Hand-over after the visit to a coating shop, for a six-axis industrial robot arm.

The customer paints small housings with water-borne paint. The arm carries either the spray gun or the housing. There is no flammable vapour, so explosion protection isn't asked for.

**The work**
- Payload is 25 kg, with its centre of mass up to 150 mm in front of the tool face and 50 mm off its axis. Parts are up to 350 mm across.
- Working radius is 1,849.5 mm, from the base axis to the wrist centre.
- One station stands in front and one behind. In normal running the load must not swing out over the walkways at the sides, and a duct hangs 1.6 m above the mounting face. The change from front to back may take 1.5 s.
- For set-up the arm turns ±140° about its base. The tool tilts ±115° and rolls ±300° with its lines connected.
- Repeatability is ±0.1 mm.

**Given interfaces**
- The plinth has four M20 bolts on a 280 mm square.
- Tools fit ISO 9409-1-50-4-M6.
- The existing cabinet takes 380 V three-phase, may draw 5,250 W rated, and feeds the drives at 220 V. Its cable ends in a size 16B rectangular connector.
- The customer needs 24 signal lines and two 8 mm air tubes near the elbow, and eight of those lines at the tool.

**Limits**
- Mass is at most 240 kg, since the arm goes in by a small crane.
- Protection is IP54.
- The three main axes need mechanical stops that hold the drives at full torque and catch a loaded runaway.
- Moving cables must be replaceable on site without opening a gearbox.

**Business**
We expect 300 a year. It is a middle-priced product: cost matters, but not ahead of uptime. The maker has a general machine shop with assembly and painting. It buys from foundries, forges, sheet-metal, plastics, rubber, gear, spring and electronics firms, and from drive makers.

---

**What the load asks of each axis**

25 kg weighs 245 N. Its centre lies 132 + 150 = 282 mm from the J5 axis. The worst static cases, with my estimate of the arm's own weight, are:

| Axis | Needed to hold | Drive, rated / peak |
|---|---|---|
| J2 | about 550 N m after the balancer | 586 / 1,760 |
| J3 | 245 × 1.07 + 118 = 380 N m | 403 / 1,000 |
| J4 | 245 × 0.34 + 7 = 90 N m | 99 / 281 |
| J5 | 245 × 0.286 + 3 = 73 N m | 82 / 178 |
| J6 | 245 × 0.05 = 12 N m | 44 / 96 |

J1 carries no weight about its axis, only inertia. Its drive gives 586 / 1,760 N m, and is limited to 700 to spare the castings. Motor torque, gearing and 80% efficiency set the figures for J1 and J2, and J3's rated one. The reducers' own limits set J3's peak and J4 to J6.

**Getting from front to back under the duct**

| Option | Result |
|---|---|
| Turn J1 by half a turn | Swings the load over the walkways |
| Forearm in the lower arm's plane | Must go over the top. Under 1.6 m, the loaded lower arm has to lean some 70° over and rise again at each change |
| Forearm beside the lower arm | J3 alone swings it down and through |

I take the third. The lower arm's middle plane stands 150 mm from the J1 axis, the forearm's 329 and the tool's 468. J2 to J3 is 810 mm and J3 to J5 is 790.5. With the lower arm upright, the elbow's highest corner passes at 460 + 810 + 157 = 1,427 mm.

The 180° swing takes about 0.96 s: 3.14 / 4.97 s at top speed, plus a ramp of 4.97 / 15 s. The price is sideways leverage on the main joints. The tool must also stay on the outer side during the pass.

**Holding up the lower arm**

Stretched level, arm and load need about 990 N m at J2, well over the 586 rated. A larger motor would add mass and draw. A tension spring beside the arm costs no power.

It is pinned 178 mm above J2 and 678 mm up the arm. It has 10 mm wire and a rate of 13.4 N/mm. With the lower arm 40° forward and the forearm level, the weight asks about 780 N m. The spring gives 13.4 × 125 mm × 0.136 m = 228 N m. An 11 mm wire would be half as stiff again. With the lower arm level and the empty forearm folded back, it would lift with about 945 N m against 300 of weight, which is more than J2's rating.

**Drives, and the cables' way past them**

- **J1:** a 1.8 kW motor stands beside the axis. A 22 to 77 tooth pair drives a hollow cycloidal reducer, 128.6 to 1 in all, so the cables rise through the centre. Tooth play of 0.06 mm becomes 0.06 / 96.25 / 36.75 × 1,850 = 0.03 mm at full reach.
- **J2 and J3:** 1.8 and 1.5 kW motors sit on their axes, with cycloidal reducers of 129 and 105 to 1.
- **J4:** a 600 W motor in the elbow's hump drives a hollow strain wave unit through a toothed belt. A hard stop on J3's brake bends this joint with an estimated 870 N m, and the unit's bearing takes 580. So a hollow shaft carries the forearm to a second bearing, 60 × 95 × 18.
- **J5:** a 600 W motor lies lengthwise and drives a hollow unit through bevel gears in an oil bath.
- **J6:** a frameless motor, brake and encoder sit on one hollow shaft.

**Castings and the smaller pieces**

At 300 a year, sand casting gives closed, cored shapes without costly dies. It asks for 1.5° of draft, 3 to 4.5 mm of machining stock and core openings, which become the service hatches. Iron goes where mass stands still or near the axis, aluminium further out.

| Pieces | Material | Process |
|---|---|---|
| Base, turret | Ductile iron | Sand cast, milled |
| Lower arm, elbow, forearm, wrist housing, head | Aluminium A356 | Sand cast, milled |
| J1 pinion and centre gear | 16MnCr5 | Turned, hobbed, case-hardened, ground |
| J4 shaft, J1 and J5 cable tubes, tool flange, spring eyes and pins | C45 | Turned |
| Wrist cover, J4 pulley, J5 adapter, J6 housing | 6061-T6 | Turned, milled |
| Flat covers | 5052, 4 mm | Laser cut |
| Gaskets | NBR | Cut from sheet |
| Rings under the links' screws, J2 to J5 | 450 HB wear steel | Laser cut |
| J2 and J3 stop pins | S355 | Turned |
| J1 crush block and its sleeve | 5052; 42CrMo4 | Milled; turned |
| Loom guard, hose bracket | Stainless 304 | Laser cut, bent |
| Two cable trays | PA6 | Injection moulded |
| Balancer spring | Silicon chrome steel | Coiled, peened |

Both cable trays come from one mould, so it makes 600 a year. Motors, reducers, bearings, seals, the bevel pair, the slip ring and the connectors are bought.

**Stops that are spent in a crash**

J2's lugs meet a 32 mm pin at 123 mm radius. The drive's peak alone pushes with 1,760 / 0.123 = 14.3 kN. The pin stays soft, so a runaway bends it. J1 crushes an aluminium block on a steel sleeve. The spent parts are then replaced.

**Thirteen lines through turning joints**

A straight run at J1 would have 340 mm to twist in: 160° / 0.34 m = 470° a metre, over the 360 that robot cable takes. So the bundle lies in one slack turn on the base's floor. At least 1.0 m is then free, and the twist is 160° a metre.

At J3 the lines roll in greased loops in the two trays. At J4 a loose coil 1.15 m long takes the roll. A slip ring serves the tool, so J6 winds no cable.

**Building and servicing it**

1. Bolt the J1 reducer and cable tube into the turret, then set the turret on the base and fit the J1 motor.
2. Add the J2 drive, the balancer's foot and the lower arm, then the J3 drive, the loops and the elbow.
3. Fit the J4 drive, its second bearing and the forearm. The wrist is built on the bench and bolted on.
4. Lay the J1 loop from below and screw the floor on under it. Then clamp the harness through the hatches and close the covers.
5. With the arm upright, stretch the balancer and pin its head.

Couplings behind the lower arm's hatch and in the elbow let a J3 loop be changed without opening its gearbox.

**Check against the brief**

| Target | Verdict |
|---|---|
| 25 kg at 150 / 50 mm | Not shown yet: J2 and J3 have only 6% to spare and J4 10%, on an estimate of the arm's own weight. That must be worked out piece by piece |
| Radius 1,849.5 mm | Met, though J2 stops 2° short of a level lower arm: √((220 + 809.5 + 790.5)² + 329²) = 1,849.5 mm. With 790 mm from J3 to J5 it would miss by 0.5 mm |
| Under 1.6 m | Met on the pass: 1,427 mm at the elbow, and 460 + 810 + 225 = 1,495 mm at a part held straight ahead, without the customer's plugs. These may stand at most 200 mm off the rear cover |
| Clear of the walkways | Open: J1 stands still, but the part reaches 468 + 50 + 175 = 693 mm to one side. The customer must say where the walkways begin |
| Parts 350 mm across | Met if J6 turns an off-centre part's wide side outward on the pass, and a square part's flat side to the arm: 175 mm, against 220 mm from tool axis to loom guard |
| Change in 1.5 s | 0.96 s calculated; to be tested loaded |
| Base ±140°, tilt ±115°, roll ±300° | Met by the joints: ±160°, ±131°, ±360°. Missed with a square part 350 mm wide, held right at the tool face: it touches the forearm beyond about 110° of tilt. A spacer, its length to be worked out, must hold such a part further off. Where that takes the load's centre beyond 150 mm, J4 and J5 must be checked for it |
| ±0.1 mm | To be tested |
| Plinth, tool face, connector, user lines | Met: 24 mm holes on a 280 mm square; four M6 on a 50 mm circle; size 16B; 24 lines and two 8 mm tubes at the elbow, eight lines at the tool |
| 5,250 W rated draw | To be tested; 6.55 kW is installed, but never all at full power. The draw over a cycle must be worked out first, and the drives limited if it is too high |
| 240 kg | Met, 210 kg |
| IP54 | To be tested; the turret's cable room is open, and rubber seals close the rooms on either side |
| Stops | All three hold full torque. J1's sleeve sees 1,760 / 0.16 = 11 kN / 358 mm² = 31 MPa in shear. J2's pin, with weight and balancer, sees (1,760 + 990 − 620) / 0.123 = 17.3 kN × 58 mm / 3,217 mm³ = 312 MPa, against 345. With the load's weight, J3's 26 mm pin sees 11.9 kN × 45 mm / 1,726 mm³ = 310 MPa, under S355's 345. A 22 mm pin would see 11.9 kN × 45 mm / 1,045 mm³ = 512 MPa and take a slight set. Not yet shown for a runaway at J3: it pushes (26 / 22)³ = 1.65 times as hard before the thicker pin bends, and the pin's seat and J4's two bearings must still be recalculated for that. At J1 a runaway holds ½ × 235 × 4.07² = 1.9 kJ, and the block is reckoned for 1.3, so it must be enlarged. Runaways on all three to be tested |
| Cables replaceable on site | No gearbox is opened. Met for all but the run through J1 and J2, and missed there so far: it is laid from below, so for that one the arm must be lifted off its plinth. It must then be bolted to an open stand that can't tip, so that nobody reaches under a hanging arm. The stand's frame and its hold on the floor have still to be worked out |
| Middle price | Not costed |

The weakest castings are the lower arm and the elbow. I estimate 56 MPa at the arm's hatch and 52 at the elbow's rib when J1 swings the stretched arm at peak torque, against about 60 that the alloy endures. Both need a fatigue test. A break would drop the load, so J1's drive is limited to 700 N m. With an estimated 235 kg m² about J1, its full peak pushes the load sideways with 25 × 2.15 × 1,760 / 235 = 400 N, against a weight of 245 N. So I count the weight as half of the stress at most. That leaves 28 + 28 × 700 / 1,760 = 39 MPa, under 60 / 1.5 = 40. The price is that J1 starts more slowly. So thin a margin on estimates isn't proof, and J2's and J3's own acceleration is left out. Both castings must be recalculated with it, and thickened if they exceed 40.

The model below has neither the spacer nor the stand. I won't release it before both are settled, and J3's seat, J4's bearings, J1's block, the two castings and the arm's weight are recalculated.

design.py (build123d, millimetres) builds the pieces and their assembly, and ends with product, the parts list, where each made piece names the folder of its shop programs. Its other words: bodies: what moves as one, the first standing still; joins: how the copies of a body hold; joints: a tree, each at 0 in the pose drawn; flexible: thin and springy; stops: copies that meet at the end of a range; loops: pins that close a linkage; couples: gears, screws, belts and cables; springs: their two ends; cables: drawn only; order: each copy with the way it comes from, and how far; show: about six seconds of the product at work; stands: false if it is held, hung or bolted down; mounted: what a wall, door or bench holds; in_place: wound, tied or threaded where it sits; yearly: how many are made in a year; spec: the ratings, loads, sizes and flows of such a product; lead: screwed in along its way; drives: what moves each axis; tools: tool points with their payload; unit: two parts of one bought reducer or screw. Part 1 of 7:

FILE: design.py
"""Six-axis arm, 25 kg payload, 1849.5 mm working radius. Its four links lie side by side, so the forearm folds past the lower arm."""

import math
from bisect import bisect
from collections import namedtuple
from functools import cache

from build123d import *


# ---------------------------------------------------------------- axes and pose
J2_X, J2_Z = -220, 460
LOWER_ARM, FOREARM = 810, 790.5  # J2 to J3, J3 to J5
ARM_Y, FOREARM_Y = 150, 329  # middle planes of lower arm and forearm
HEAD_Y, FLANGE_Z = 139, 132  # J4 to J6, J5 to the tool face
LEAN = 30
J1_RANGE, J2_RANGE, J5_RANGE, ROLL_RANGE = 160, 88, 131, 360
J3_RANGE = (-232, 90)  # from 142 past the folded arm to the stretched arm
OVERRUN = 1  # from the end of a range to its stop

# ---------------------------------------------------------------- common sizes
DRAFT, STOCK, HEAVY_STOCK, LEAD_IN = 1.5, 3, 4.5, 0.8  # foundry draft, machining stock, the same on tall faces, chamfer of every seat
PLAY = 0.03  # off the shaft, in a pilot or a bonded seat
COVER_T, GASKET_T, GASKET_SET = 4, 1.5, 1.25  # gaskets are drawn free and squeezed to GASKET_SET
ROUND = 0.5523  # fullness of a circular section
NOTCH_W, NOTCH_L = 4, 8  # zero marks: a key drops into the two notches of a joint when it stands at its zero
WASHER_T = 3  # hard rings between the reducers' output screws and the aluminium links
PITCH = {3: 0.5, 4: 0.7, 5: 0.8, 6: 1, 8: 1.25, 10: 1.5, 12: 1.75, 16: 2}
CLEARANCE = {3: 3.4, 4: 4.5, 5: 5.5, 6: 6.6, 8: 9, 10: 11, 12: 13.5}
CAP_HEAD = {3: (5.5, 2.5), 4: (7, 3), 5: (8.5, 4), 6: (10, 5), 8: (13, 6), 10: (16, 8), 12: (18, 10)}  # ISO 4762: head, key

Motor = namedtuple("Motor", "frame notch flange length cap_d cap_l pilot pilot_l pcd m shaft shaft_l key key_l socket socket_z")
LARGE_MOTOR = Motor(122, 24, 12, 168, 76, 44, 110, 6, 145, 8, 22, 55, 6, 32, 23, 125)
ELBOW_MOTOR = Motor(100, 20, 12, 142, 76, 40, 95, 6, 115, 8, 19, 45, 6, 25, 23, 72)
WRIST_MOTOR = Motor(60, 11, 7, 125, 54, 22, 50, 3, 70, 5, 14, 30, 5, 20, 0, 40)
GLAND, FLYING_LEAD = (10, 26, 14), 30  # a wrist motor has no socket: a power and a signal lead leave this block toward its rear
LARGE_SEAL, ELBOW_SEAL = (28, 40, 7), (25, 35, 7)  # in the motors' noses, DIN 3760. The chambers are filled to four fifths, so warm grease has air to press on

Reducer = namedtuple("Reducer", "od flange pcd n m body depth nose out_z out_d out_pcd out_n out_m dowel")
J1_REDUCER = Reducer(250, 18, 233, 12, 10, 210, 30, 212, 44, 190, 152, 9, 12, 10)
J2_REDUCER = Reducer(189, 18, 174, 16, 8, 160, 26, 158, 48, 146, 116, 12, 10, 8)
J3_REDUCER = Reducer(159, 16, 146, 16, 6, 130, 18, 126, 48, 112, 90, 12, 8, 6)
J4_REDUCER = Reducer(147, 11, 132, 12, 5, 115, 32.5, 115, 25, 97, 72, 12, 5, 4)
J5_REDUCER = Reducer(115, 9, 102, 12, 4, 90, 27.5, 90, 21, 76, 57, 12, 4, 4)
J6_REDUCER = Reducer(91, 8, 83, 8, 3, 70, 14, 72, 32, 62, 46, 8, 4, 0)
PILOT_L = 3  # an output stands this deep in the link that it carries
DOWEL_SLIDE = 2  # at J1 to J3 the pilot centres the link, and the dowel only clocks it, in a radial slot this much longer than wide
DIAMOND = (0.3, 0.7)  # from J4 on the dowels are diamond pins in round holes: their lands, and their size toward the pilot, in diameters
DIAMOND_FITS = (0.02, -0.01)  # shank r6 and head g6, in H7 holes
Hollow = namedtuple("Hollow", "bore shaft end_d end_z pcd m collar")  # input shaft; collar: recess in the output for the liner
J1_INPUT = Hollow(63, 72, 104, 49, 88, 6, 84)
J4_INPUT = Hollow(36, 44, 54, 39.5, 45, 4, 60)
J5_INPUT = Hollow(29, 35, 42, 33.5, 35.5, 3, 42)
J6_INPUT = Hollow(15, 24, 36, 20, 29, 3, 30)
COLLAR_T, END_PILOT = 3, 2
Solo = namedtuple("Solo", "sleeve bore")  # input gear on the motor's shaft, and its bore in the carrier
J2_INPUT, J3_INPUT, INPUT_SHORT, END_CAP_T = Solo(38, 40), Solo(33, 35), 14, 7
OUTPUT_PROUD, RUNNING, SHAFT_COLLAR = 4, 0.05, 2
SOCKET_L, END_SCREW, REDUCER_CORD, CORD = 0.5, 6, 2.5, 2  # a socket's length in diameters; O-ring cords
J1_RATIO, J2_RATIO, J3_RATIO, J4_RATIO, J5_RATIO, J6_RATIO = 36.75, 129, 105, 50, 80, 80
# grease is pumped in on one side of a cycloidal reducer and leaves on the other, by a way through its carrier: radius, angle
J1_WAY, J2_WAY, J3_WAY, WAY_D, WAY_SEAL = (76, -80), (37, 180), (27, 45), 7, (12.2, 1.5)
# The stops of J2 and J3 are solid pins of ductile steel. A runaway with 25 kg bends J2's by about 30 degrees and J3's by about 18, and the pin is then replaced
StopPin = namedtuple("StopPin", "d free stroke r angle y")  # across, and out of its seat; room to bend; radius and angle about the joint; the seat's mouth
J2_PIN, J3_PIN = StopPin(32, 66, 30, 123, 3, 14), StopPin(26, 52, 25, 116, 42, 190)
STOP_FOOT, STOP_STEP, STOP_FILLET, STOP_WALL = 42, 4, 2, 10  # the thicker foot in the seat, and the casting round it
KEEPER, KEEPER_OFF = (6.4, 18, 1.6), 11  # a screwed washer lies over the foot's step, this far beside the pin

# ---------------------------------------------------------------- base
CONE_LOW, CONE_LIP, CONE_TOP, CONE_FOOT_R, CONE_TOP_R, BASE_WALL = 4, 11, 180, 171, 139, 10  # the cone stands on an upright band
FOOT_SQUARE, FOOT_T, FOOT_TIP, FOOT_TIP_W, FOOT_ROOT_W, FOOT_BLEND = 280, 20, 218, 68, 98, 9
ANCHOR_D, JACK_D, JACK_R, JACK_SPAN = 24, 14, 194, 56
BOX_FRONT, BOX_BACK, BOX_W, BOX_NECK_W, BOX_TOP = 197, 252, 188, 142, 133
HATCH_W, HATCH_LOW, HATCH_TOP = 148, 22, 114
STOP_R, STOP_W, STOP_LOW = 173, 52, 149
BULKHEAD_X, BULKHEAD_T, ENTRY_HOLE, ENTRY_FACE = 172, 12, 56, 63  # the wall that shuts the box off from the open cone
EARTH_Y, EARTH_Z, EARTH_FACE = -24, 96, (18, 44)  # on the bulkhead
DECK_T, DECK_HOLE = 20, 43  # under the J1 reducer
FLOOR_R, FLOOR_T, FLOOR_Z = 159, 2, 7  # a plate inside the skirt carries the harness's loop, and drains round its edge; z of its top
FLOOR_PCD, FLOOR_POCKET, FLOOR_PLAY, FLOOR_FILLET = 338, 18, 0.6, 2  # its four tabs lie in pockets under the feet
DRAIN_Z, DRAIN_FACE = 132.5, 145  # J1's low grease port, on the far side
BUFFER_R, BUFFER_W, BUFFER_L, BUFFER_FLOOR = 160, 29, 22, 4.5  # J1 stop: a soft block that a runaway crushes by about 9, taking 1.3 kJ
STOP_SLEEVE, STOP_SEAT = (25, 13, 67), 50  # it carries that block in shear: outside, bore, length; its depth in the turret
STOP_BOSS, STOP_BOSS_W, STOP_BOSS_H, STOP_BOSS_EDGE = 19, 60, 90, 12  # round that seat, wide in the way of the blow: out from its middle, wide, high

# ---------------------------------------------------------------- turret
RIM_Z, RIM_T, RIM_R, DRUM_R, DRUM_TOP, TURRET_WALL = 183, 17, 173, 151, 288, 13
RING_R, RING_NEAR, RING_FAR, RING_EDGE, RING_OPENING = 130, -60, 62, 15, 101
SKIRT_R, SKIRT_Y = 113, 78
CORE_NOSE = 4  # the cable room ends in this radius, between the ring and the neck's lower wall
NECK_SLOPE, TOWER_R, TOWER_TOP_R, TOWER_TOP, TOWER_SLANT = 40, 97, 85, 460, 378  # the slanted roof lies on x + z = TOWER_SLANT
WINDOW = [(-180, 338, 14), (-134, 296, 10), (-84, 296, 8), (-72, 385, 10), (-130, 385)]  # x, z
FORK_PAD_X, FORK_PAD_Y, FORK_PAD_Z, FORK_PAD, FORK_PAD_EDGE = 90, 170, 225, (37, 76), 3
RING_PAD_Y, RING_PAD_Z, RING_PAD_R, RING_PAD = 16, 473, 134, (34, 82)
LUG_X, LUG_Z, LUG_R, LUG_FOOT, LUG_NEAR, LUG_FAR, LUG_EDGE, LOW_PIN_X = -14, 178, 20, 92, -40, -14, 5, -5  # from J2
EYE_X, EYE_Y, EYE_Z, EYE_BOSS = -96, -28, 535, 37
J1_MOTOR_ANGLE, J1_MOTOR_Z, J1_PAD_T = -54, 303, 16
PINION_ROOM, PINION_ROOM_LOW, PINION_WALL = 33, 224, 8
J2_MOTOR_Y, J2_SEAT_Y, J2_WALL = -12, 44, 22  # the motor's threads end inside the wall, short of the grease
LOOM_X, LOOM_Z, LOOM_HOLE = -100, 332, 44  # the loom leaves the turret's far wall
GUARD_PAD_Y, GUARD_SCREWS, GUARD_W, GUARD_T, GUARD_TOP, GUARD_R, GUARD_CLIP_Y = 66, (-146, -162), 28, 3, 248, 26, 115  # the guard that holds and covers it
MODULE, PINION_TEETH, GEAR_TEETH, GEAR_T, BACKLASH = 2.5, 22, 77, 22, 0.03  # off each gear; 0.03 mm of play at full reach
GEAR_WEB, GEAR_RIM, GEAR_SHOULDER, GEAR_FILLET, GEAR_WINDOWS, PINION_SLEEVE, END_WASHER = 12, 82, 76, 1, (8, 134, 22), 40, (6.6, 28, 3)
J1_BEARING, J1_BEARING_SEAT, J1_BEARING_Z, J1_SEAL, J1_SEAL_Z = (70, 90, 10), 90.02, 262, (60, 80, 8), 274  # only the turning inner ring is tight
THROAT_R, THROAT_Z = J1_SEAL[0] / 2 + 2, DRUM_TOP + 7  # the cored hole over that seal, and its mouth in the tower

# ---------------------------------------------------------------- lower arm: z along it from J2
SHAFT_R, COLLAR_R, ARM_WALL = 74.5, 89, 7.5
LOW_COLLAR, HIGH_COLLAR = 188, 634
HUB_NEAR, HUB_FAR, HUB_CLEAR, HUB_FLOOR, HUB_HATCH, HUB_COVER, HUB_BORE = 83, 188, 142, 110, 72, 87, 45
HUB_FLARE = 104  # inside, the bolting wall runs out into the hub's shell toward this radius
# sections: along, from and to across, near and far side, fullness of near and far side
HUB_ROWS = [(0, -116, 116, -78, 57, 0.85, 0.86), (45, -110, 110, -82, 58, 0.8, 0.84), (80, -99, 99, -86, 63, 0.66, 0.76), (115, -92, 92, -89, 78, 0.58, 0.62),
            (160, -COLLAR_R, COLLAR_R, -COLLAR_R, COLLAR_R, ROUND, ROUND), (LOW_COLLAR, -COLLAR_R, COLLAR_R, -COLLAR_R, COLLAR_R, ROUND, ROUND)]
NECK_ROWS = [(HIGH_COLLAR, -COLLAR_R, COLLAR_R, -COLLAR_R, COLLAR_R, ROUND, ROUND), (690, -COLLAR_R, COLLAR_R, -COLLAR_R, COLLAR_R, ROUND, ROUND),
             (725, -89, 89, -76, 78, ROUND, ROUND), (760, -91, 91, -50, 70, 0.6, ROUND), (800, -93, 93, -36, 66, 0.62, ROUND)]
NECK_HAUNCH = 20  # toward the head the neck's side walls thicken inward by this, and run into the J3 reducer's boss
TOP_R, TOP_NEAR, TOP_FAR, TOP_OPENING, TOP_FLOOR = 100, 105, 227.5, 80, 114
FELT = (186, 195, 3)  # closes the gap to the elbow, squeezed to 2.5; bore, outside, thickness
J3_MOTOR_Y, J3_SEAT_Y, J3_WALL, J3_PEDESTAL, LOOP_ROOM = 92, 140, 24, 66, 93  # the room clears the stub of the loop tray's gate
J3_SWEEP = 131  # the face that the elbow's lug passes over
ARM_HATCH, ARM_HATCH_Z, ARM_HATCH_Y, ARM_RIM = (56, 112), 612, 220, 13  # on the far side, over the couplings of the J3 loops
ARM_RIM_DEPTH = 20  # its rim carries the arm's torsion round the opening
ARM_BOSSES = [(-64, 710, 8, 72), (64, 710, 8, 72), (64, 673, 12, 74)]  # x, z, radius, y of the face
ARM_PIN_Z, PIN_BOSS = 678, 17
MARK_ANGLE, MARK_R, MARK_T = 124, 133, 20  # block on the hub
HUB_LUG_R, HUB_LUG_Y, HUB_LUG_ARC, HUB_GUSSET = (116, 139), 66, {1: 30.5, -1: 19}, 140  # the two lugs that meet J2's stop pin
LEAD_SLOT, LEAD_SLOT_Y, LEAD_SEAL_TOP = (84, 96, 30), 110, (80, 64)  # it passes the J3 motor's plug: from and to below J3, width; its floor; its seal's face
BRACKET_W, BRACKET_T, BRACKET_Y, BRACKET_TOP, BRACKET_HOLE_Z, BRACKET_HOLE, BRACKET_BEND = 70, 3, 45, 123, 86, 48, 3
BRACKET_LOW, BRACKET_LEG, BRACKET_WING, BRACKET_CORNER, BRACKET_RELIEF = 55, 33, 22, 17, 3
EAR_W, EAR_TOP, EAR_FAR, EAR_SCREW_X, EAR_SCREW_Z = 60, 108, 114, 11, 98

# ---------------------------------------------------------------- elbow housing: origin where J3 meets J4, the forearm toward -x
J4_SEAT, ELBOW_BACK, ELBOW_WALL, ELBOW_SIDE = 150, 104, 6.5, 88
ELBOW_ROWS = [(-J4_SEAT - STOCK, -79, 79, -79, 79, ROUND, ROUND), (-138, -87, 82, -82, 82, ROUND, ROUND), (-122, -100, 85, -84, 84, 0.57, 0.57),
              (-88, -116, 86, -86, 86, 0.61, 0.61), (30, -116, 86, -86, 86, 0.62, 0.62), (ELBOW_BACK + HEAVY_STOCK, -116, 85, -85, 85, 0.63, 0.63)]
ELBOW_HUB_R, ELBOW_HUB_Y, ELBOW_SHOULDER, ELBOW_WAIST = 99, -99, -54, (82, -22)
ELBOW_NECK_R, ELBOW_NECK_BORE, ELBOW_NECK_FLOOR, ELBOW_NECK_HOLE = 62, 53.5, -127, 35
SIDE_HATCH, SIDE_COVER, REAR_HATCH, REAR_COVER, REAR_RISE = 54, 68, 62, 77, 36  # radii; rise of the oblong's upper centre
# The J3 loops roll in a groove round the neck. Its roof is an unbroken web, and on the forearm's side a rib joins neck, web and hub
LOOP_GROOVE, LOOP_ROOF, WEB_T, WEB_R, GROOVE_FILLET, RIB_ANGLE = 93.5, -64, 15, 106, 3, 17
RIB_FOOT, RIB_R = -115, 90  # the rib runs out along the neck
NECK_WINDOW, WINDOW_ANGLE = (33, 20), 23  # the lines come in through one on either side of the rib
ELBOW_LUG_R, ELBOW_LUG_T = 122, 22  # it meets J3's stop pin, and runs out into the hump
HUMP_BOSSES = [(-50, 129, 7, 3), (-112, 112, 4, 1)]  # x, z of the face, radius, blend
BELT_PITCH, BELT_TEETH, BELT_W, BIG_TEETH, SMALL_TEETH, BELT_SPAN, BELT_X = 5, 68, 9, 48, 30, 71.05, -93.5  # HTD 5M
BELT_BACK, BELT_LAND, GROOVE_W, GROOVE_DEPTH, PULLEY_W, PULLEY_HUB = 1.17, 0.57, 3, 2.2, 11, 60
PULLEY_WEB, PULLEY_RECESS, SMALL_FLANGE, SMALL_HUB = 8, 55, (51, 1.5), (33, 8)
POST_Y, POST_LOW, POST_HIGH, POST_L, MOTOR_PLATE_T, TENSION = 40, -23, 30, 40, 5, 3  # the J4 motor's plate stands on four posts, and passes the rear hatch

# ---------------------------------------------------------------- forearm: z forward from J3
TUBE_R, TUBE_WALL, BELL_R, BELL_END, STEP_R, STEP_END = 59.5, 6.5, 78, 182, 69.5, 219
SLEEVE_R, SLEEVE_START, JOINT_AT = 72, 712.5, 722.5
SPIGOT_D, SPIGOT_L, SPIGOT_PLAY, JOINT_PCD, JOINT_DOWEL_ANGLE = 110, 6, 0.08, 131, 22.5
# The forearm is bolted to the end of a hollow shaft on the J4 output. A second bearing carries that end, in a housing that stands on the J4 case
J4_BEARING, J4_BEARING_Z, J4_SHOULDER, SHAFT_FLANGE = (60, 95, 18), 245, (68, 4), (103, 10)
NOSE_FLANGE, NOSE_R, NOSE_WAIST, NOSE_WALL, NOSE_STEP = 6, 61, 51.5, 5, (200, 212)
ROOT_Z, ROOT_T, ROOT_HOLE, ROOT_PCD, ROOT_BOSS, ROOT_CLEAR = 267, 21, 17, 48, 34, 2  # the forearm's wall, from the shaft's end

# ---------------------------------------------------------------- wrist housing: origin where J4 meets J5
WRIST_BACK = FOREARM - JOINT_AT
WRIST_ROWS = [(0, -72, 72, -72, 72, 0.6, 0.8), (35, -72, 72, -72, 72, 0.58, 0.68), (WRIST_BACK + SPIGOT_L + STOCK, -72, 72, -72, 72, ROUND, ROUND)]
J5_SEAT, J5_BOSS_R, J5_CLEAR = 61.5, 61, 64
J5_MOTOR_X, J5_BULKHEAD, J5_POCKET, OIL_ROOF = 59, 37, 50, 42
ADAPTER_T, ADAPTER_R, ADAPTER_FLAT, ADAPTER_SPIGOT, ADAPTER_BORE, PINION_WAY = 3, 41, 31, (58, 9), 44, 19.5  # the pinion goes in through its seat; its flange is fitted to set the mesh
OIL_WALL, J5_SEAL, OIL_PLUG_R = (-33, -24), (25, 32, 6), 26  # the wall between the gears' oil bath and the cables' dry room
CAP_Y, CAP_R, CAP_T, CAP_BORE, CAP_SPIGOT, CAP_SCREW_R, CAP_FACE = -55, 46, 5, 68, 6, 42.5, 51
WRIST_SLOT_Y, WRIST_SLOT, WRIST_SLOT_END = -41, (16, 28), 22  # it passes the couplings of the J6 and tool leads one by one
CLAMP_POSTS, CLAMP_POST_L, CLAMP_T = (-38, 22), 95, 5  # the leads' clamp stands behind the J5 motor on two stacks of two posts: y, and z either way
BEVEL_MODULE, BEVEL_TEETH, BEVEL_FACE, BEVEL_WEB, BEVEL_HUB, BEVEL_SCREW_X, BEVEL_BACKLASH = 1.5, 36, 7, 4.5, 32, 44, 0.05

# ---------------------------------------------------------------- wrist head: origin where J5 meets J6, the flange toward -z
HEAD_R, HEAD_W, HEAD_NEAR, HEAD_FAR, HEAD_LOW, HEAD_SKIRT_R, HEAD_EDGE = 64, 107, -46, 43, -82, 61.5, 10
HEAD_ROOM, HEAD_HATCH, HEAD_COVER, HEAD_BORE, HEAD_BORE_TOP = 55, 46, 60, 76, -26
CAN_FLANGE, CAN_TOP, CAN_END, REGISTER = 4, -23, 10, 1  # J6 motor housing; brake and encoder each stand in a register
STATOR, STATOR_Z, ROTOR = (70, 51, 10), -50, (49.8, 40, 14)  # outside, bore, length
SPINDLE_D, SPINDLE_TOP, SPINDLE_FLAT, J6_BEARING, J6_FLOAT = 20.01, 15, 9.2, (20, 32, 7), 1
BRAKE_D, BRAKE_L, BRAKE_PCD, ENCODER_D, ENCODER_L, ENCODER_PCD, CARRIER_T = 54, 16, 48, 42, 13, 35, 9
J6_LEAD_X, J6_EARTH = 30.5, (32.8, -100)  # in the housing's end: the windings' leads; radius and angle of the earth screw
SLIP_RING, SLIP_FEET = (15, 24), (6, 7, 2)  # across, high; its feet: across, high, flange
DRIVE_SLEEVE, SLEEVE_GRIP, TOOL_PLUG = (7, 10, 24), 8, (6, 14)  # a rubber tube joins the J6 liner to the slip ring, and the tool's lead parts inside it
FLANGE_D, FLANGE_GRIP, FLANGE_NOSE = 63, 9, (14.5, 10)  # the nose lengthens the liner's seat
TOOL_PCD, TOOL_RECESS, TOOL_RECESS_L = 50, 31.5, 6  # ISO 9409-1-50-4-M6

# ---------------------------------------------------------------- balancer
SPRING_Y, COIL_OUTSIDE, COIL_START, COIL_TURNS = 23.5, 78, 39, 28.95  # as many turns as a 6 m rod gives
WIRE = 10  # but a thicker wire would overpower J2 with the arm level and empty
COIL_D = COIL_OUTSIDE - WIRE
END_D, END_TURNS, END_PITCH = 50, 2, 11.5  # at each end a coned turn leads to two that screw on the eye
# Shot-peened silicon chrome valve spring wire, 1670 MPa, 13.4 N/mm. Force and corrected shear: 1.0 kN and 210 MPa upright, 2.5 kN and 535 MPa at 60 degrees, 3.6 kN and 770 MPa at J2's ends
SPRING_FREE = 425  # from pin to pin
EYE_R, EYE_W, EYE_NECK, PLUG_FROM, PLUG_TO, PLUG_R = 21, 20, 30, 32, 68, 23.6
PLUG_CHAMFER = (4.3, 2.5)  # both ends of the plug, to under the groove's root, so the ridge runs out blunt: in, and along
GROOVE_R, GROOVE_FLAT, GROOVE_ANGLE, COIL_STOP = 19.8, 5.6, 60, (6, 20, 29)  # a pin ends each groove, so the coil can turn neither way: across, long, to its end
PIN_D, PIN_L, PIN_HEAD, PIN_SEAT, PIN_SCREW, PIN_BUSH, EYE_FLOAT = 20, 54, 24, 26, 8, (20, 23, 20), 0.5  # each pin is screwed to the floor of its seat, and its head keeps the eye on
GUIDE_TUBE, GUIDE_ROD, GUIDE_BUSH = (25, 17, 350), (16, 340), (16, 18, 20)
TUBE_SPIGOT, TUBE_SEAT, ROD_SPIGOT, ROD_SEAT, VENT_D = 23, 24, 14, 24, 3

# ---------------------------------------------------------------- harness
J1_LINER, J4_LINER, J5_LINER, J6_LINER = (60, 52, 146), (34, 30, 91), (25, 20, 116), (12, 10, 124)  # outside, bore, length
J1_LINER_TIP, J5_LINER_TIP, SEAL_RAMP, LINER_PCD = 55.7, 22.5, 20, 72  # lead-ins for the lip seals, DIN 3760
INLET_Y, INLET_Z, INLET_HOLE, INLET_SCREWS = -17, 54, (86, 36), (103, 32)  # size 16B rectangular connector
FITTING_Y, AIR_Z, USER_INLET_Z = 58, (34, 58), 90  # beside it
BOARD, BOARD_Z, BOARD_SCREWS, BOARD_POST, BOARD_PLUG = (84, 28, 1.6), 97, (76, 20), 14, 35
BATTERY_HATCH, BATTERY_COVER, BATTERY_SCREWS = (30, 88, 2), (40, 108, 6), (22, 98)  # the board comes out on its own cover
CELL_X, CELL_PEG = -2, (23.24, 6, 2.64)  # AA holder: its middle; its pegs' places and diameter
Coupling = namedtuple("Coupling", "name thick wide length")  # plug and socket, mated
POWER, SIGNAL, USER, UNION = Coupling("Power coupling", 10, 14, 33), Coupling("Signal coupling", 10, 13, 25), Coupling("User coupling", 10, 19, 25), Coupling("Air union", 14, 14, 42)
LOOM_PITCH, LOOM_BEND, LOOM_FAR, LOOM_END, LOOM_TWIST = 10.2, 38, 230, 330, (60, 55)  # past its end the loom turns twice by this angle, each in this length
OUTER_PITCH = 18  # as far as the turret, the J1 and J2 cables lie against the loom
# radius and angle in the bundle; way, lane and layer of the loop round J3: a second lead rolls inside the first
Lead = namedtuple("Lead", "d r place way lane layer coupling", defaults=[None] * 4)
LEADS = {"J1": Lead(10, OUTER_PITCH, 320), "J2": Lead(10, OUTER_PITCH, 255), "J3": Lead(9, 0, 0),
         "J4 power": Lead(6, LOOM_PITCH, 10, -1, 0, 0, POWER), "J4 signal": Lead(5, LOOM_PITCH, 337, -1, 0, 1, SIGNAL),
         "J5 power": Lead(6, LOOM_PITCH, 205, 1, 1, 0, POWER), "J5 signal": Lead(5, LOOM_PITCH, 238, 1, 1, 1, SIGNAL),
         "J6 power": Lead(6, LOOM_PITCH, 271, 1, 0, 0, POWER), "J6 signal": Lead(5, LOOM_PITCH, 304, 1, 0, 1, SIGNAL),
         "user 1": Lead(5.5, LOOM_PITCH, 77, -1, 1, 0, USER), "user 2": Lead(5.5, LOOM_PITCH, 44, -1, 1, 1, USER),
         "near air": Lead(8, LOOM_PITCH, 118, -1, 2, 0, UNION), "far air": Lead(8, LOOM_PITCH, 166, 1, 2, 0, UNION), "tool": Lead(4.5, None, None, coupling=SIGNAL)}
# J1 twists the lines over their whole length from the entry seal to a bush in the turret's throat. Between these two they are greased and untied,
# and lie in one slack turn round the base's floor before they rise through the liner
LOOP_Z, LOOP_LAY = FLOOR_Z + 20, 25  # the bundle's middle on the floor; the angle that its bends turn it by
J1_LOOP = [(110, 0, INLET_Z, 60), (80, -115, 48, 95), (-120, -125, LOOP_Z, 115), (-120, 125, LOOP_Z, 115), (95, 125, LOOP_Z, 70), (70, -40, LOOP_Z, 65), (0, 0, 115, 90)]  # corners: x, y, z, bend radius
ENTRY_SPREAD = 1  # in the entry seal the lines stand this much further out, so that each has rubber all round
J1_BUSH_T, J1_BUSH_NOTCH = 7, (-4, -24)  # its depth in the throat; its lip is cut away round the corner of the J1 motor's pad, which keys it
ARM_COUPLING_X, ARM_COUPLING_Y = (6, 18, 32), (166, 186)  # behind the lower arm's hatch, by lane and layer
# The loops roll on radii of 41 to 47: 7.5 diameters or more for each lead, and 5.7 for the air tubes
LOOP_LANES, LOOP_TURNS, LOOP_EXITS = (67.5, 76, 86), {1: 82, -1: 183}, (47, 40, 38)  # radii; by way, the angle at which they turn back; by lane, where they leave for the elbow's windows
TRAY_R, TRAY_WALLS, TRAY_WALL, TRAY_DRAFT, TRAY_MOUTH, TRAY_GAP = 65, (71.75, 80.5, 91.25), 2, 0.5, (23, 38), 1.5  # mouth: where floor and walls begin; gap: between the two trays
WALL_LEAD, WALL_FILLET = 2, 0.6  # the ends of the walls lean back; at their roots
TRAY_SOCKET, TRAY_SOCKET_ANGLE = (10.4, 14), 101.25  # two sockets key a tray: on screw heads in the lower arm, in dimples in the elbow
TIE_ANGLE, TIE_W, TIE_T = 27, 4.8, 1.2  # the loops' fixed ends are tied to the lower arm's tray
HUB_CLIP, LOOP_CLIP = (28, 20, 10), (22, 35, 8)  # bore, a little under its bundle; length of its post, and of the post's stud
IN_LOOP_CLIP = {(0, 0): (7.3, 3), (0, 1): (4.4, 7.6), (1, 0): (1.3, 3), (1, 1): (-0.6, 8.3), (2, 0): (-5.6, 4.1)}  # y and z, by lane and layer
HUB_POST, BRIDGE_W = (58, 240), 16  # radius and angle at J2; the loop clip's post stands on a bridge across the J3 washer
WRIST_LEADS = {"J6 power": 72, "J5 power": 144, "J5 signal": 216, "J6 signal": 288, "tool": 0}  # they lie in a ring through J4, clamped in a split bush on either side of it
BUSH_HOLE, BUSH_PITCH = 30, 5.5
ELBOW_COUPLING_R, ELBOW_COUPLING_X = 15, -30  # there they part, so that the belt can be changed
Slack = namedtuple("Slack", "first r pitch turns lead angle")  # a loose coil: the radius that it starts from, its own, and the length and angle over which it opens and closes
J4_SLACK = Slack(BUSH_PITCH, 36, 36, 3, 60, 126)  # 1.15 m lie between the bushes, and J4 winds them up or lets them out by 315 degrees a metre; J5 twists the next 0.4 m by 330 degrees a metre
TOOL_SLACK = Slack(0, 3.5, 25, 2, 24, 126)  # in the J6 liner, so that the plug can be drawn out of it
HEAD_LEADS, HEAD_COUPLING_X, HEAD_COUPLING_Z = {"J6 signal": -5.4, "tool": 0, "J6 power": 5.8}, 33, (25, 46)  # side by side through J5 and the head's bush
HUB_PLUG_D = 14  # in the hub cover, over J2's grease plug
GROMMET_HOLE, GROMMET_BORE, GROMMET_LIP, SEAL_GRIP = 44, 36, 3, 2.5  # a cable seal is this much larger than its hole
USER_Z, OUTLET_Y, OUTLET_Z, USER_THREAD, AIR_THREAD = 25, 14, -25, 20, 14  # on the elbow's rear cover
PLATE = (123, 182, 6)
J2_WASHER, J3_WASHER, J4_WASHER, J5_WASHER = (48, 68), (37, 52), (ROOT_HOLE, 29), (24, 33)  # radii


# ================================================================ planes, outlines and holes
def polar(r, angle):
    return r * math.cos(math.radians(angle)), r * math.sin(math.radians(angle))


def circle_of(n, pcd, start=0):
    return [polar(pcd / 2, start + 360 * k / n) for k in range(n)]


def corners_of(w, h, x=0, y=0):
    return [(x + a * w / 2, y + b * h / 2) for a, b in ((1, 1), (-1, 1), (-1, -1), (1, -1))]


def level(z=0, x=0, y=0, way=1):
    return Plane((x, y, z), x_dir=(1, 0, 0), z_dir=(0, 0, way))


def side(y=0, x=0, z=0, way=1):
    """A plane across y. Its second coordinate is -z if it looks to +y, and z if it looks to -y."""
    return Plane((x, y, z), x_dir=(1, 0, 0), z_dir=(0, way, 0))


def end(x=0, y=0, z=0, way=1):
    """A plane across x. Its first coordinate is z."""
    return Plane((x, y, z), x_dir=(0, 0, 1), z_dir=(way, 0, 0))


def outline(corners):
    """A face through corners (u, v) or (u, v, radius)."""
    area = sum(a[0] * b[1] - a[1] * b[0] for a, b in zip(corners, [*corners[1:], corners[0]]))
    with BuildSketch() as sketch:
        Polygon(*[c[:2] for c in corners[::1 if area > 0 else -1]], align=None)
        for c in corners:
            if len(c) > 2:
                fillet(sketch.vertices().sort_by_distance((*c[:2], 0))[0], c[2])
    face = sketch.face()
    return face if face.normal_at().Z > 0 else -face


def rounded(w, h, r, x=0, y=0):
    with BuildSketch() as sketch:
        with Locations((x, y)):
            if 2 * r < min(w, h):
                RectangleRounded(w, h, r)
            else:
                SlotOverall(max(w, h), min(w, h), rotation=90 * (h > w))
    return sketch.face()


def arc_slot(inner, outer, first, last):
    with BuildSketch() as slot:
        with BuildLine(mode=Mode.PRIVATE) as path:
            CenterArc((0, 0), (inner + outer) / 2, first, last - first)
        SlotArc(path.wire(), outer - inner)
    face = slot.face()
    return face if face.normal_at().Z > 0 else -face


def turned(profile, on=Plane.XY):
    """The profile (radius, height) revolved about the plane's normal."""
    return on * Solid.revolve(Plane.XZ * outline(profile), 360, Axis.Z)


def disc(r, low, high, on=Plane.XY):
    return Solid.make_cylinder(r, high - low, on.offset(low))


def ring(inner, outer, low, high, on=Plane.XY):
    return turned([(inner, low), (outer, low), (outer, high), (inner, high)], on)


def slab(face, low, high, on=Plane.XY):
    return Solid.extrude(on.offset(low) * face, on.z_dir * (high - low))


def drafted(face, low, high, on=Plane.XY, parting=0):
    """The face lies in the parting and narrows toward low and high."""
    halves = [Solid.extrude_taper(face, (0, 0, abs(h - parting)), DRAFT) for h in (low, high) if h != parting]
    if low < parting:
        halves[0] = halves[0].mirror(Plane.XY)
    halves = [on.offset(parting) * half for half in halves]
    return halves[0].fuse(halves[1]) if len(halves) > 1 else halves[0]


def seat(d, depth, on):
    """Cutter of a bore with its lead-in, down from the plane."""
    r = d / 2
    return turned([(0, STOCK), (r + LEAD_IN, STOCK), (r + LEAD_IN, 0), (r, -LEAD_IN), (r, -depth), (0, -depth)], on)


def blend(part, feature, r, where=lambda edge: True):
    """Adds the feature to the part that is being built, with a fillet where they meet."""
    add(feature)
    fillet([e for e in part.edges(Select.NEW) if where(e)], r)


def section(s, left, right, near, far, full_near, full_far):
    edges = []
    for depth, full in ((near, full_near), (far, full_far)):
        lean = math.tan(math.radians(DRAFT)) * abs(depth) * full * (full - ROUND) / (0.8 - ROUND)
        for edge in (right, left):
            poles = [(edge, 0), (edge - math.copysign(lean, edge), depth * full), (edge * full, depth), (0, depth)]
            edges.append(Edge.make_bezier(*[(s, u, v) for u, v in poles]))
    return Wire(edges)


def flowing(rows, on, steps=12):
    """A loft along the plane's x, through even sections on curves that pass the rows without overshooting."""
    rates = [[(v - u) / (b[0] - a[0]) for u, v in zip(a, b)] for a, b in zip(rows, rows[1:])]
    square = [1] + [0] * 6
    slopes = [square, *([2 * p * q / (p + q) if p * q > 0 else 0 for p, q in zip(a, b)] for a, b in zip(rates, rates[1:])), square]
    sections = []
    for i in range(steps + 1):
        s = rows[0][0] + (rows[-1][0] - rows[0][0]) * i / steps
        k = min(bisect([r[0] for r in rows], s), len(rows) - 1) - 1
        h = rows[k + 1][0] - rows[k][0]
        t = (s - rows[k][0]) / h
        sections.append(on * section(*[(1 + 2 * t) * (1 - t) ** 2 * a + t * (1 - t) ** 2 * h * p + t * t * (3 - 2 * t) * b + t * t * (t - 1) * h * q
                                       for a, b, p, q in zip(rows[k], rows[k + 1], slopes[k], slopes[k + 1])]))
    return Solid.make_loft(sections)


def nosed(rows, on, steps=12):
    """A loft whose first section is swung half round a joint's axis."""
    s, near, far = rows[0][0], rows[0][3], rows[0][4]
    half = Face(Wire([*[e for e in section(*rows[0]).edges() if e.center().Y > 0], Edge.make_line((s, 0, near), (s, 0, far))]))
    return flowing(rows, on, steps).fuse(on * Solid.revolve(half, 180, Axis((s, 0, 0), (0, 0, 1))))


def inside(rows, wall):
    return [(s, left + wall, right - wall, near + wall, far - wall, a, b) for s, left, right, near, far, a, b in rows]


# holes go down from the plane "on"; kind is tap, ream or drill; a drilled hole runs through
Holes = namedtuple("Holes", "on spots kind d depth pitch", defaults=(None,))


def pitch_of(holes):
    return holes.pitch or PITCH[holes.d]


def drilled(*patterns):
    cutters = []
    for h in patterns:
        profile = [(0, 0.1), (h.d / 2, 0.1), (h.d / 2, -h.depth), (0, -h.depth)]
        if h.kind != "drill":
            r, spare = ((h.d - pitch_of(h)) / 2, 2 * pitch_of(h)) if h.kind == "tap" else (h.d / 2 - 0.25 * (h.d > 13) - 0.1 * (h.d <= 13), 1)
            profile[3:] = [(r, -h.depth), (r, -h.depth - spare), (0, -h.depth - spare - 0.6 * r)]
        cutter = turned(profile)
        cutters += [cutter.moved(h.on.location * Location(spot)) for spot in h.spots]
    return cutters


def passing(holes, grip, place=Location()):
    """The clearance holes, in a piece of that thickness, for screws in these threads."""
    return Holes(Plane(place * holes.on.location).offset(grip), holes.spots, "drill", CLEARANCE[holes.d], grip + 0.1)


def threads(*patterns):
    return [{"male": False, "d": h.d, "pitch": pitch_of(h), "from": tuple(h.on.from_local_coords((*s, 0))), "to": tuple(h.on.from_local_coords((*s, -h.depth)))}
            for h in patterns for s in h.spots]


Mark = namedtuple("Mark", "on r angle")  # a zero mark goes down from the plane, in a rim of that radius


def notch(mark):
    return slab(Rot(0, 0, mark.angle) * rounded(3 * NOTCH_W, NOTCH_W, NOTCH_W / 2, mark.r + NOTCH_W), -NOTCH_L, 0.1, mark.on)


def case_threads(unit, on, depth):
    return Holes(on, circle_of(unit.n, unit.pcd, 180 / unit.n), "tap", unit.m, depth)


def output_threads(unit):
    return Holes(level(unit.out_z), circle_of(unit.out_n, unit.out_pcd, 180 / unit.out_n), "tap", unit.out_m, 2 * unit.out_m)


def input_threads(shaft):
    return Holes(level(-shaft.end_z, way=-1), circle_of(6, shaft.pcd), "tap", shaft.m, 3 * shaft.m)


def motor_threads(motor, on, depth):
    return Holes(on, circle_of(4, motor.pcd, 45), "tap", motor.m, depth)


def dowel_hole(unit, on):
    """In the link that a wrist reducer's output carries; on is the reducer's seat. The dowel is pressed in here, so no force goes through the unit's bearing."""
    return Holes(on.offset(unit.out_z).reverse(), [(unit.out_pcd / 2, 0)], "ream", unit.dowel, unit.dowel)


Slot = namedtuple("Slot", "on x width length depth")  # it goes down from the plane, and lies along its x


def dowel_slot(unit, on):
    """In the link that a cycloidal reducer's carrier carries; on is the reducer's seat."""
    return Slot(on.offset(unit.out_z).reverse(), unit.out_pcd / 2, unit.dowel, unit.dowel + DOWEL_SLIDE, unit.dowel + 1)


def slotted(slot):
    return slab(rounded(slot.length, slot.width, slot.width / 2, slot.x), -slot.depth, 0.1, slot.on)


def output_seat(unit, on):
    return seat(unit.out_d, PILOT_L, on.offset(unit.out_z - PILOT_L).reverse())


def stop_plane(pin, joint):
    """The mouth of a stop pin's seat; x runs along the lugs' way."""
    return Plane(joint.location * Rot(0, 0, pin.angle) * Location((pin.r, 0, pin.y), (0, 0, 90)))


def stop_pocket(pin, grow=0):
    """Room for the pin to bend either way, and for its keeper. Its flanks lead the pin's chamfered foot into the seat."""
    half = pin.d / 2 + STOP_STEP + 0.5 + grow
    return rounded(pin.d + 2 * (pin.stroke + grow), 2 * half, half)


def keeper_thread(pin, on):
    return Holes(on, [(pin.d / 2 + KEEPER_OFF, 0)], "tap", 6, 13)


def stop_angle(pin):
    """From a pin's middle to a lug that touches it."""
    return math.degrees(math.asin(pin.d / 2 / pin.r))


def stop_boss(pin, on):
    r = pin.d / 2 + STOP_STEP + STOP_WALL
    return turned([(0, -STOP_FOOT - STOP_WALL), (r, -STOP_FOOT - STOP_WALL, STOP_WALL), (r, 0), (0, 0)], on)


def pin_thread(mouth):
    """Under the seat of a spring pin."""
    return Holes(mouth.offset(-PIN_SEAT), [(0, 0)], "tap", PIN_SCREW, 17)


# ================================================================ where the links and drives stand
LOWER = Location((J2_X, 0, J2_Z), (0, LEAN, 0))
ELBOW = LOWER * Pos(0, FOREARM_Y, LOWER_ARM)
FORE = ELBOW * end(way=-1).location
WRIST = ELBOW * Pos(-FOREARM, 0, 0)
HEAD = WRIST * Pos(0, HEAD_Y, 0)

J1_AT = level(RIM_Z, way=-1)  # in base and turret
J2_AT, J2_IN_ARM = side(J2_SEAT_Y, J2_X, J2_Z), side(J2_SEAT_Y)
J3_AT, J3_IN_ELBOW = side(J3_SEAT_Y, 0, LOWER_ARM), side(J3_SEAT_Y - FOREARM_Y)
J4_AT, J4_IN_FOREARM = end(-J4_SEAT, way=-1), level(J4_SEAT)
J5_AT, J5_IN_HEAD = side(J5_SEAT), side(J5_SEAT - HEAD_Y)
J6_AT = level(HEAD_LOW - CAN_FLANGE, way=-1)

GEAR_CENTRES = MODULE * (PINION_TEETH + GEAR_TEETH) / 2
J1_MOTOR_XY = polar(GEAR_CENTRES, J1_MOTOR_ANGLE)
J1_MOTOR_AT = Plane((*J1_MOTOR_XY, J1_MOTOR_Z), x_dir=(0, 1, 0))  # a motor's socket is on its +x side
J2_MOTOR_AT = side(J2_MOTOR_Y, J2_X, J2_Z, -1)
J3_MOTOR_AT = Plane((0, J3_MOTOR_Y, LOWER_ARM), x_dir=(0, 0, -1), z_dir=(0, -1, 0))
MOTOR_PLATE_AT = end(-J4_SEAT + J4_REDUCER.depth + POST_L)
J4_MOTOR_AT = Plane((MOTOR_PLATE_AT.origin.X + MOTOR_PLATE_T, 0, BELT_SPAN), x_dir=(0, 1, 0), z_dir=(1, 0, 0))
J5_MOTOR_AT = end(J5_MOTOR_X)

LOW_PIN = Vector(J2_X + LOW_PIN_X, SPRING_Y, J2_Z + LUG_Z)
HIGH_PIN = (LOWER * Pos(0, SPRING_Y, ARM_PIN_Z)).position
SPRING_SPAN = (HIGH_PIN - LOW_PIN).length
SPRING_FOOT = Location(LOW_PIN, (0, math.degrees(math.atan2(HIGH_PIN.X - LOW_PIN.X, HIGH_PIN.Z - LOW_PIN.Z)), 0))
SPRING_HEAD = SPRING_FOOT * Location((0, 0, SPRING_SPAN), (0, 180, 0))
BODY_TURNS, CONE_D = COIL_TURNS - 2 * END_TURNS - 2, (END_D + COIL_D) / 2
CONE_SHARE = (CONE_D / COIL_D) ** 3  # a coned turn yields less than a full one
COIL_PHASE = 90 + 180 * (-COIL_TURNS % 1)  # both ends lie alike in their eyes, just past the stop pins at +y


# ================================================================ base
DECK_Z = RIM_Z - J1_REDUCER.out_z
CUP_R = J1_REDUCER.od / 2 + 3
FEET = range(45, 360, 90)

ANCHOR_HOLES = Holes(level(FOOT_T + 0.5), corners_of(FOOT_SQUARE, FOOT_SQUARE), "drill", ANCHOR_D, FOOT_T + 1)
JACK_HOLES = Holes(level(FOOT_T + 0.5), [tuple(Vector(JACK_R, s * JACK_SPAN / 2).rotate(Axis.Z, a))[:2] for a in FEET for s in (-1, 1)], "drill", JACK_D, FOOT_T + 1)
J1_OUTPUT_HOLES = passing(output_threads(J1_REDUCER), DECK_T, J1_AT.location)
J1_DOWEL = dowel_slot(J1_REDUCER, J1_AT)
BOX_MID = (CONE_LOW + BOX_TOP) / 2
PLATE_THREADS = Holes(end(BOX_BACK, 0, BOX_MID), [(z, y) for y in (-82, 82) for z in (-50, 0, 50)] + [(z, y) for z in (-55, 55) for y in (-41, 0, 41)], "tap", 5, 10)
ENTRY_AT, EARTH_THREAD = end(BULKHEAD_X, 0, INLET_Z), Holes(end(BULKHEAD_X, EARTH_Y, EARTH_Z), [(0, 0)], "tap", 6, BULKHEAD_T + 0.5)
WAY_X, WAY_Y = polar(J1_WAY[0], -J1_WAY[1])
DRAIN_THREAD = Holes(side(DRAIN_FACE, WAY_X, DRAIN_Z), [(0, 0)], "tap", 8, 9, 1)
DRAIN_WAYS = [Holes(DRAIN_THREAD.on, [(0, 0)], "drill", WAY_D, DRAIN_FACE - WAY_Y + WAY_D), Holes(level(DECK_Z), [(WAY_X, WAY_Y)], "drill", WAY_D, DECK_Z - DRAIN_Z)]
BASE_MARK = Mark(level(CONE_TOP), RIM_R - 1, 180)
FLOOR_THREADS = Holes(level(FLOOR_Z, way=-1), circle_of(4, FLOOR_PCD, FEET[0]), "tap", 4, 10)


def cone_radius(z):
    return CONE_FOOT_R + (CONE_TOP_R - CONE_FOOT_R) * (z - CONE_LIP) / (CONE_TOP - CONE_LIP)


@cache
def base_hollow():
    """The two rooms that draw from the sand: under the deck, and the cup over it."""
    under, floor = DECK_Z - DECK_T - STOCK, DECK_Z + PILOT_L + STOCK
    boss = J1_REDUCER.out_pcd / 2 + 16
    return turned([(0, -10), (cone_radius(-10) - BASE_WALL, -10), (cone_radius(under + 10) - BASE_WALL, under + 10, 8), (boss + 10, under + 10, 6), (boss, under, 4),
                   (DECK_HOLE, under), (DECK_HOLE + 1.5, floor), (CUP_R, floor), (CUP_R + 1.5, CONE_TOP + 10), (0, CONE_TOP + 10)])


@cache
def base_body():
    top = CONE_TOP + STOCK
    foot = outline([(140, -FOOT_ROOT_W / 2 - 3), (FOOT_TIP, -FOOT_TIP_W / 2, 5), (FOOT_TIP, FOOT_TIP_W / 2, 5), (140, FOOT_ROOT_W / 2 + 3)])
    half = [(100, BOX_NECK_W / 2 + 3), (BOX_FRONT, BOX_NECK_W / 2 + 3, 8), (BOX_FRONT, BOX_W / 2 + 2, 8), (BOX_BACK + 2 * STOCK, BOX_W / 2 + 2)]
    with BuildPart() as box:
        add(drafted(outline(half + [(x, -y, *r) for x, y, *r in half[::-1]]), CONE_LOW, BOX_TOP, parting=CONE_LOW))
        fillet([e for e in box.faces().sort_by(Axis.Z)[-1].edges() if abs(e.center().Y) > 1], 4)
    with BuildPart() as base:
        add(turned([(0, CONE_LOW), (CONE_FOOT_R + 0.2, CONE_LOW), (CONE_FOOT_R, CONE_LIP, 3), (cone_radius(top), top), (0, top)]))
        blend(base, box.part, 8)
        with BuildPart(mode=Mode.PRIVATE) as pad:
            add(drafted(foot, CONE_LOW, FOOT_T, parting=CONE_LOW))
            fillet(pad.faces().sort_by(Axis.Z)[-1].edges(), 2)
        for angle in FEET:
            blend(base, Rot(0, 0, angle) * pad.part, FOOT_BLEND)
        with PolarLocations(0, 4, FEET[0]):
            add(drafted(foot, -2 * STOCK, CONE_LOW, parting=CONE_LOW))
        blend(base, drafted(rounded(60, STOP_W + 1, 3, 30 - STOP_R), STOP_LOW, top, parting=STOP_LOW), 4)
    return base.part


@cache
def base_room():
    """The connector box, and the way through its bulkhead into the cone."""
    mid, h = (HATCH_LOW + HATCH_TOP) / 2, HATCH_TOP - HATCH_LOW
    with BuildPart() as room:
        add(slab(rounded(h, BOX_NECK_W - 2 * BASE_WALL, 10, mid), 100, BOX_FRONT + 20, end()))
        add(slab(rounded(h + 2, HATCH_W, 10, mid), BOX_FRONT + BASE_WALL + 3, BOX_BACK + 60, end()))
        add(disc(BOX_W, -BULKHEAD_T, STOCK, ENTRY_AT), mode=Mode.SUBTRACT)
        add(disc(ENTRY_HOLE / 2 - STOCK, -BULKHEAD_T, STOCK, ENTRY_AT))
    return room.part


def floor_tabs(w):
    """Two bars across the cone, with round ends about the floor's screws."""
    return [Rot(0, 0, angle) * rounded(FLOOR_PCD + w, w, w / 2) for angle in FEET[:2]]


def make_base():
    with BuildPart() as base:
        add(base_body())
        add([base_hollow(), base_room()], mode=Mode.SUBTRACT)
        split(bisect_by=level(0))
        split(bisect_by=level(CONE_TOP), keep=Keep.BOTTOM)
        split(bisect_by=end(BOX_BACK), keep=Keep.BOTTOM)
        add([disc(CUP_R - 1, DECK_Z + PILOT_L, CONE_TOP), disc(CUP_R - 25, 0, DECK_Z - DECK_T)], mode=Mode.SUBTRACT)
        add([output_seat(J1_REDUCER, J1_AT), slotted(J1_DOWEL)], mode=Mode.SUBTRACT)
        add([disc(ENTRY_FACE / 2, 0, STOCK + 1, ENTRY_AT), disc(ENTRY_HOLE / 2, -BULKHEAD_T - 1, 0, ENTRY_AT)], mode=Mode.SUBTRACT)
        add(slab(rounded(EARTH_FACE[0], sum(EARTH_FACE), EARTH_FACE[0] / 2, 0, -EARTH_FACE[1] / 2), 0, STOCK + 1, EARTH_THREAD.on), mode=Mode.SUBTRACT)
        add([disc(9, 0, 8, DRAIN_THREAD.on), disc(WAY_SEAL[0] / 2, -WAY_SEAL[1], 1, level(DECK_Z, WAY_X, WAY_Y)), notch(BASE_MARK)], mode=Mode.SUBTRACT)
        add([slab(bar, 0, FLOOR_Z) for bar in floor_tabs(FLOOR_POCKET)], mode=Mode.SUBTRACT)
        add(drilled(ANCHOR_HOLES, JACK_HOLES, J1_OUTPUT_HOLES, PLATE_THREADS, EARTH_THREAD, DRAIN_THREAD, FLOOR_THREADS), mode=Mode.SUBTRACT)
        add(drilled(*DRAIN_WAYS), mode=Mode.SUBTRACT)
    return base.part


# ================================================================ turret
RING_AT = side(0, J2_X, J2_Z, -1)  # looks at the motor; its coordinates are x and z from J2
LIP_TOP, ROOF_Z = RIM_Z + J1_REDUCER.depth + 2, DRUM_TOP - TURRET_WALL
J1_CASE_THREADS = case_threads(J1_REDUCER, J1_AT, 20)
J2_CASE_THREADS = case_threads(J2_REDUCER, J2_AT, 20)
J1_MOTOR_THREADS = motor_threads(LARGE_MOTOR, J1_MOTOR_AT, 19)
J2_MOTOR_THREADS = motor_threads(LARGE_MOTOR, J2_MOTOR_AT, 15)
J1_PLUG_THREADS = Holes(level(DRUM_TOP + 8), [(118, 0)], "tap", 8, 26, 1)
J2_PLUG_THREADS = Holes(J2_MOTOR_AT, [(0, -71)], "tap", 8, J2_WALL + 4, 1)
EYE_THREAD = Holes(level(EYE_Z), [(EYE_X, EYE_Y)], "tap", 16, 31)
RIM_HOLES = Holes(level(RIM_Z + RIM_T + 2), [polar(RIM_R - 9, a) for a in (-22, 22, 90, 142)], "drill", CLEARANCE[6], RIM_T + 2.5)  # for the mill's fixture
STOP_AT = level(RIM_Z, BUFFER_R, way=-1)
BUFFER_THREAD = Holes(STOP_AT.offset(-STOP_SEAT), [(0, 0)], "tap", 12, 27)
J2_STOP_AT = stop_plane(J2_PIN, side(0, J2_X, J2_Z))
J2_KEEPER_THREAD, SKIRT_NOTCH = keeper_thread(J2_PIN, J2_STOP_AT), rounded(44, 32, 10, 0, 16)
CLIP_BAND, CLIP_RUBBER, CLIP_W, CLIP_REACH = 1, 1.8, 15, 8  # a P-clip's screw stands CLIP_REACH outside the bundle
GUARD_Z = LOOM_Z - HUB_CLIP[0] / 2 - CLIP_REACH
GUARD_THREADS = Holes(side(GUARD_PAD_Y, 0, GUARD_Z), [(x, 0) for x in GUARD_SCREWS], "tap", 6, 11)
GUARD_PAD = (GUARD_SCREWS[0] - GUARD_SCREWS[1] + 18, 18, 9, sum(GUARD_SCREWS) / 2)
TURRET_MARKS = [Mark(J1_AT, RIM_R - 1, 180), Mark(side(RING_FAR, J2_X, J2_Z), RING_R - 2, MARK_ANGLE)]
LOW_PIN_AT = side(SPRING_Y - EYE_W / 2 - EYE_FLOAT, LOW_PIN.X, LOW_PIN.Z)
MOTOR_FACE, MOTOR_FACE_AT = (LARGE_MOTOR.frame + 13, LARGE_MOTOR.frame + 13), (J1_MOTOR_XY[0] + 4, J1_MOTOR_XY[1] - 4)
LUG_CLEAR, LUG_BAND, LUG_SWEEP = 47, (132, 161), (70, 120)  # the spring's eye swings past the lug: round the pin, and along the ring


def neck_outline(wall):
    """Shoulder ring and neck seen along J2, less a wall."""
    r, slope = RING_R - wall, math.tan(math.radians(NECK_SLOPE))
    under, over = polar(r, 270 - NECK_SLOPE), polar(r, 27)
    roof, floor = TOWER_SLANT - J2_X - J2_Z - wall * math.sqrt(2), RIM_Z + 25 - J2_Z
    knee = 150 - 0.4 * wall
    with BuildSketch() as sketch:
        with BuildLine():
            ThreePointArc(over, (-r, 0), under)
            FilletPolyline(over, (knee, roof - knee), (-J2_X, roof + J2_X), radius=50)
            Polyline((-J2_X, roof + J2_X), (-J2_X, floor), (under[0] + (under[1] - floor) / slope, floor), under)
        make_face()
    face = sketch.face()
    return face if face.normal_at().Z > 0 else -face


def tower(wall):
    """The cone over the J1 axis under its slanted roof, cut back for the J1 motor."""
    roof, low = TOWER_SLANT - wall * math.sqrt(2), DRUM_TOP - 8
    corner = [c - LARGE_MOTOR.frame / 2 * s - 4 * s - wall * s for c, s in zip(J1_MOTOR_XY, (1, -1))]
    with BuildPart() as cone:
        add(turned([(0, low), (TOWER_R - wall, low), (TOWER_TOP_R - wall, TOWER_TOP + 20), (0, TOWER_TOP + 20)]))
        add(drafted(outline([(-120, low - 10), (roof - low + 10, low - 10), (-120, roof + 120)]), wall - RING_FAR + 1, 110, side(way=-1)), mode=Mode.INTERSECT)
        add(slab(outline([(*corner, 8), (corner[0] - 3, -150), (150, -150), (150, corner[1])]), low - 1, TOWER_TOP), mode=Mode.SUBTRACT)
    return cone.solid()


def drum():
    rim = RIM_Z + RIM_T
    return turned([(0, RIM_Z - 2 * STOCK), (RIM_R, RIM_Z - 2 * STOCK), (RIM_R, rim - 1, 3), (DRUM_R, rim + 1, 5), (DRUM_R, DRUM_TOP - 2, 10), (0, DRUM_TOP + 6)])
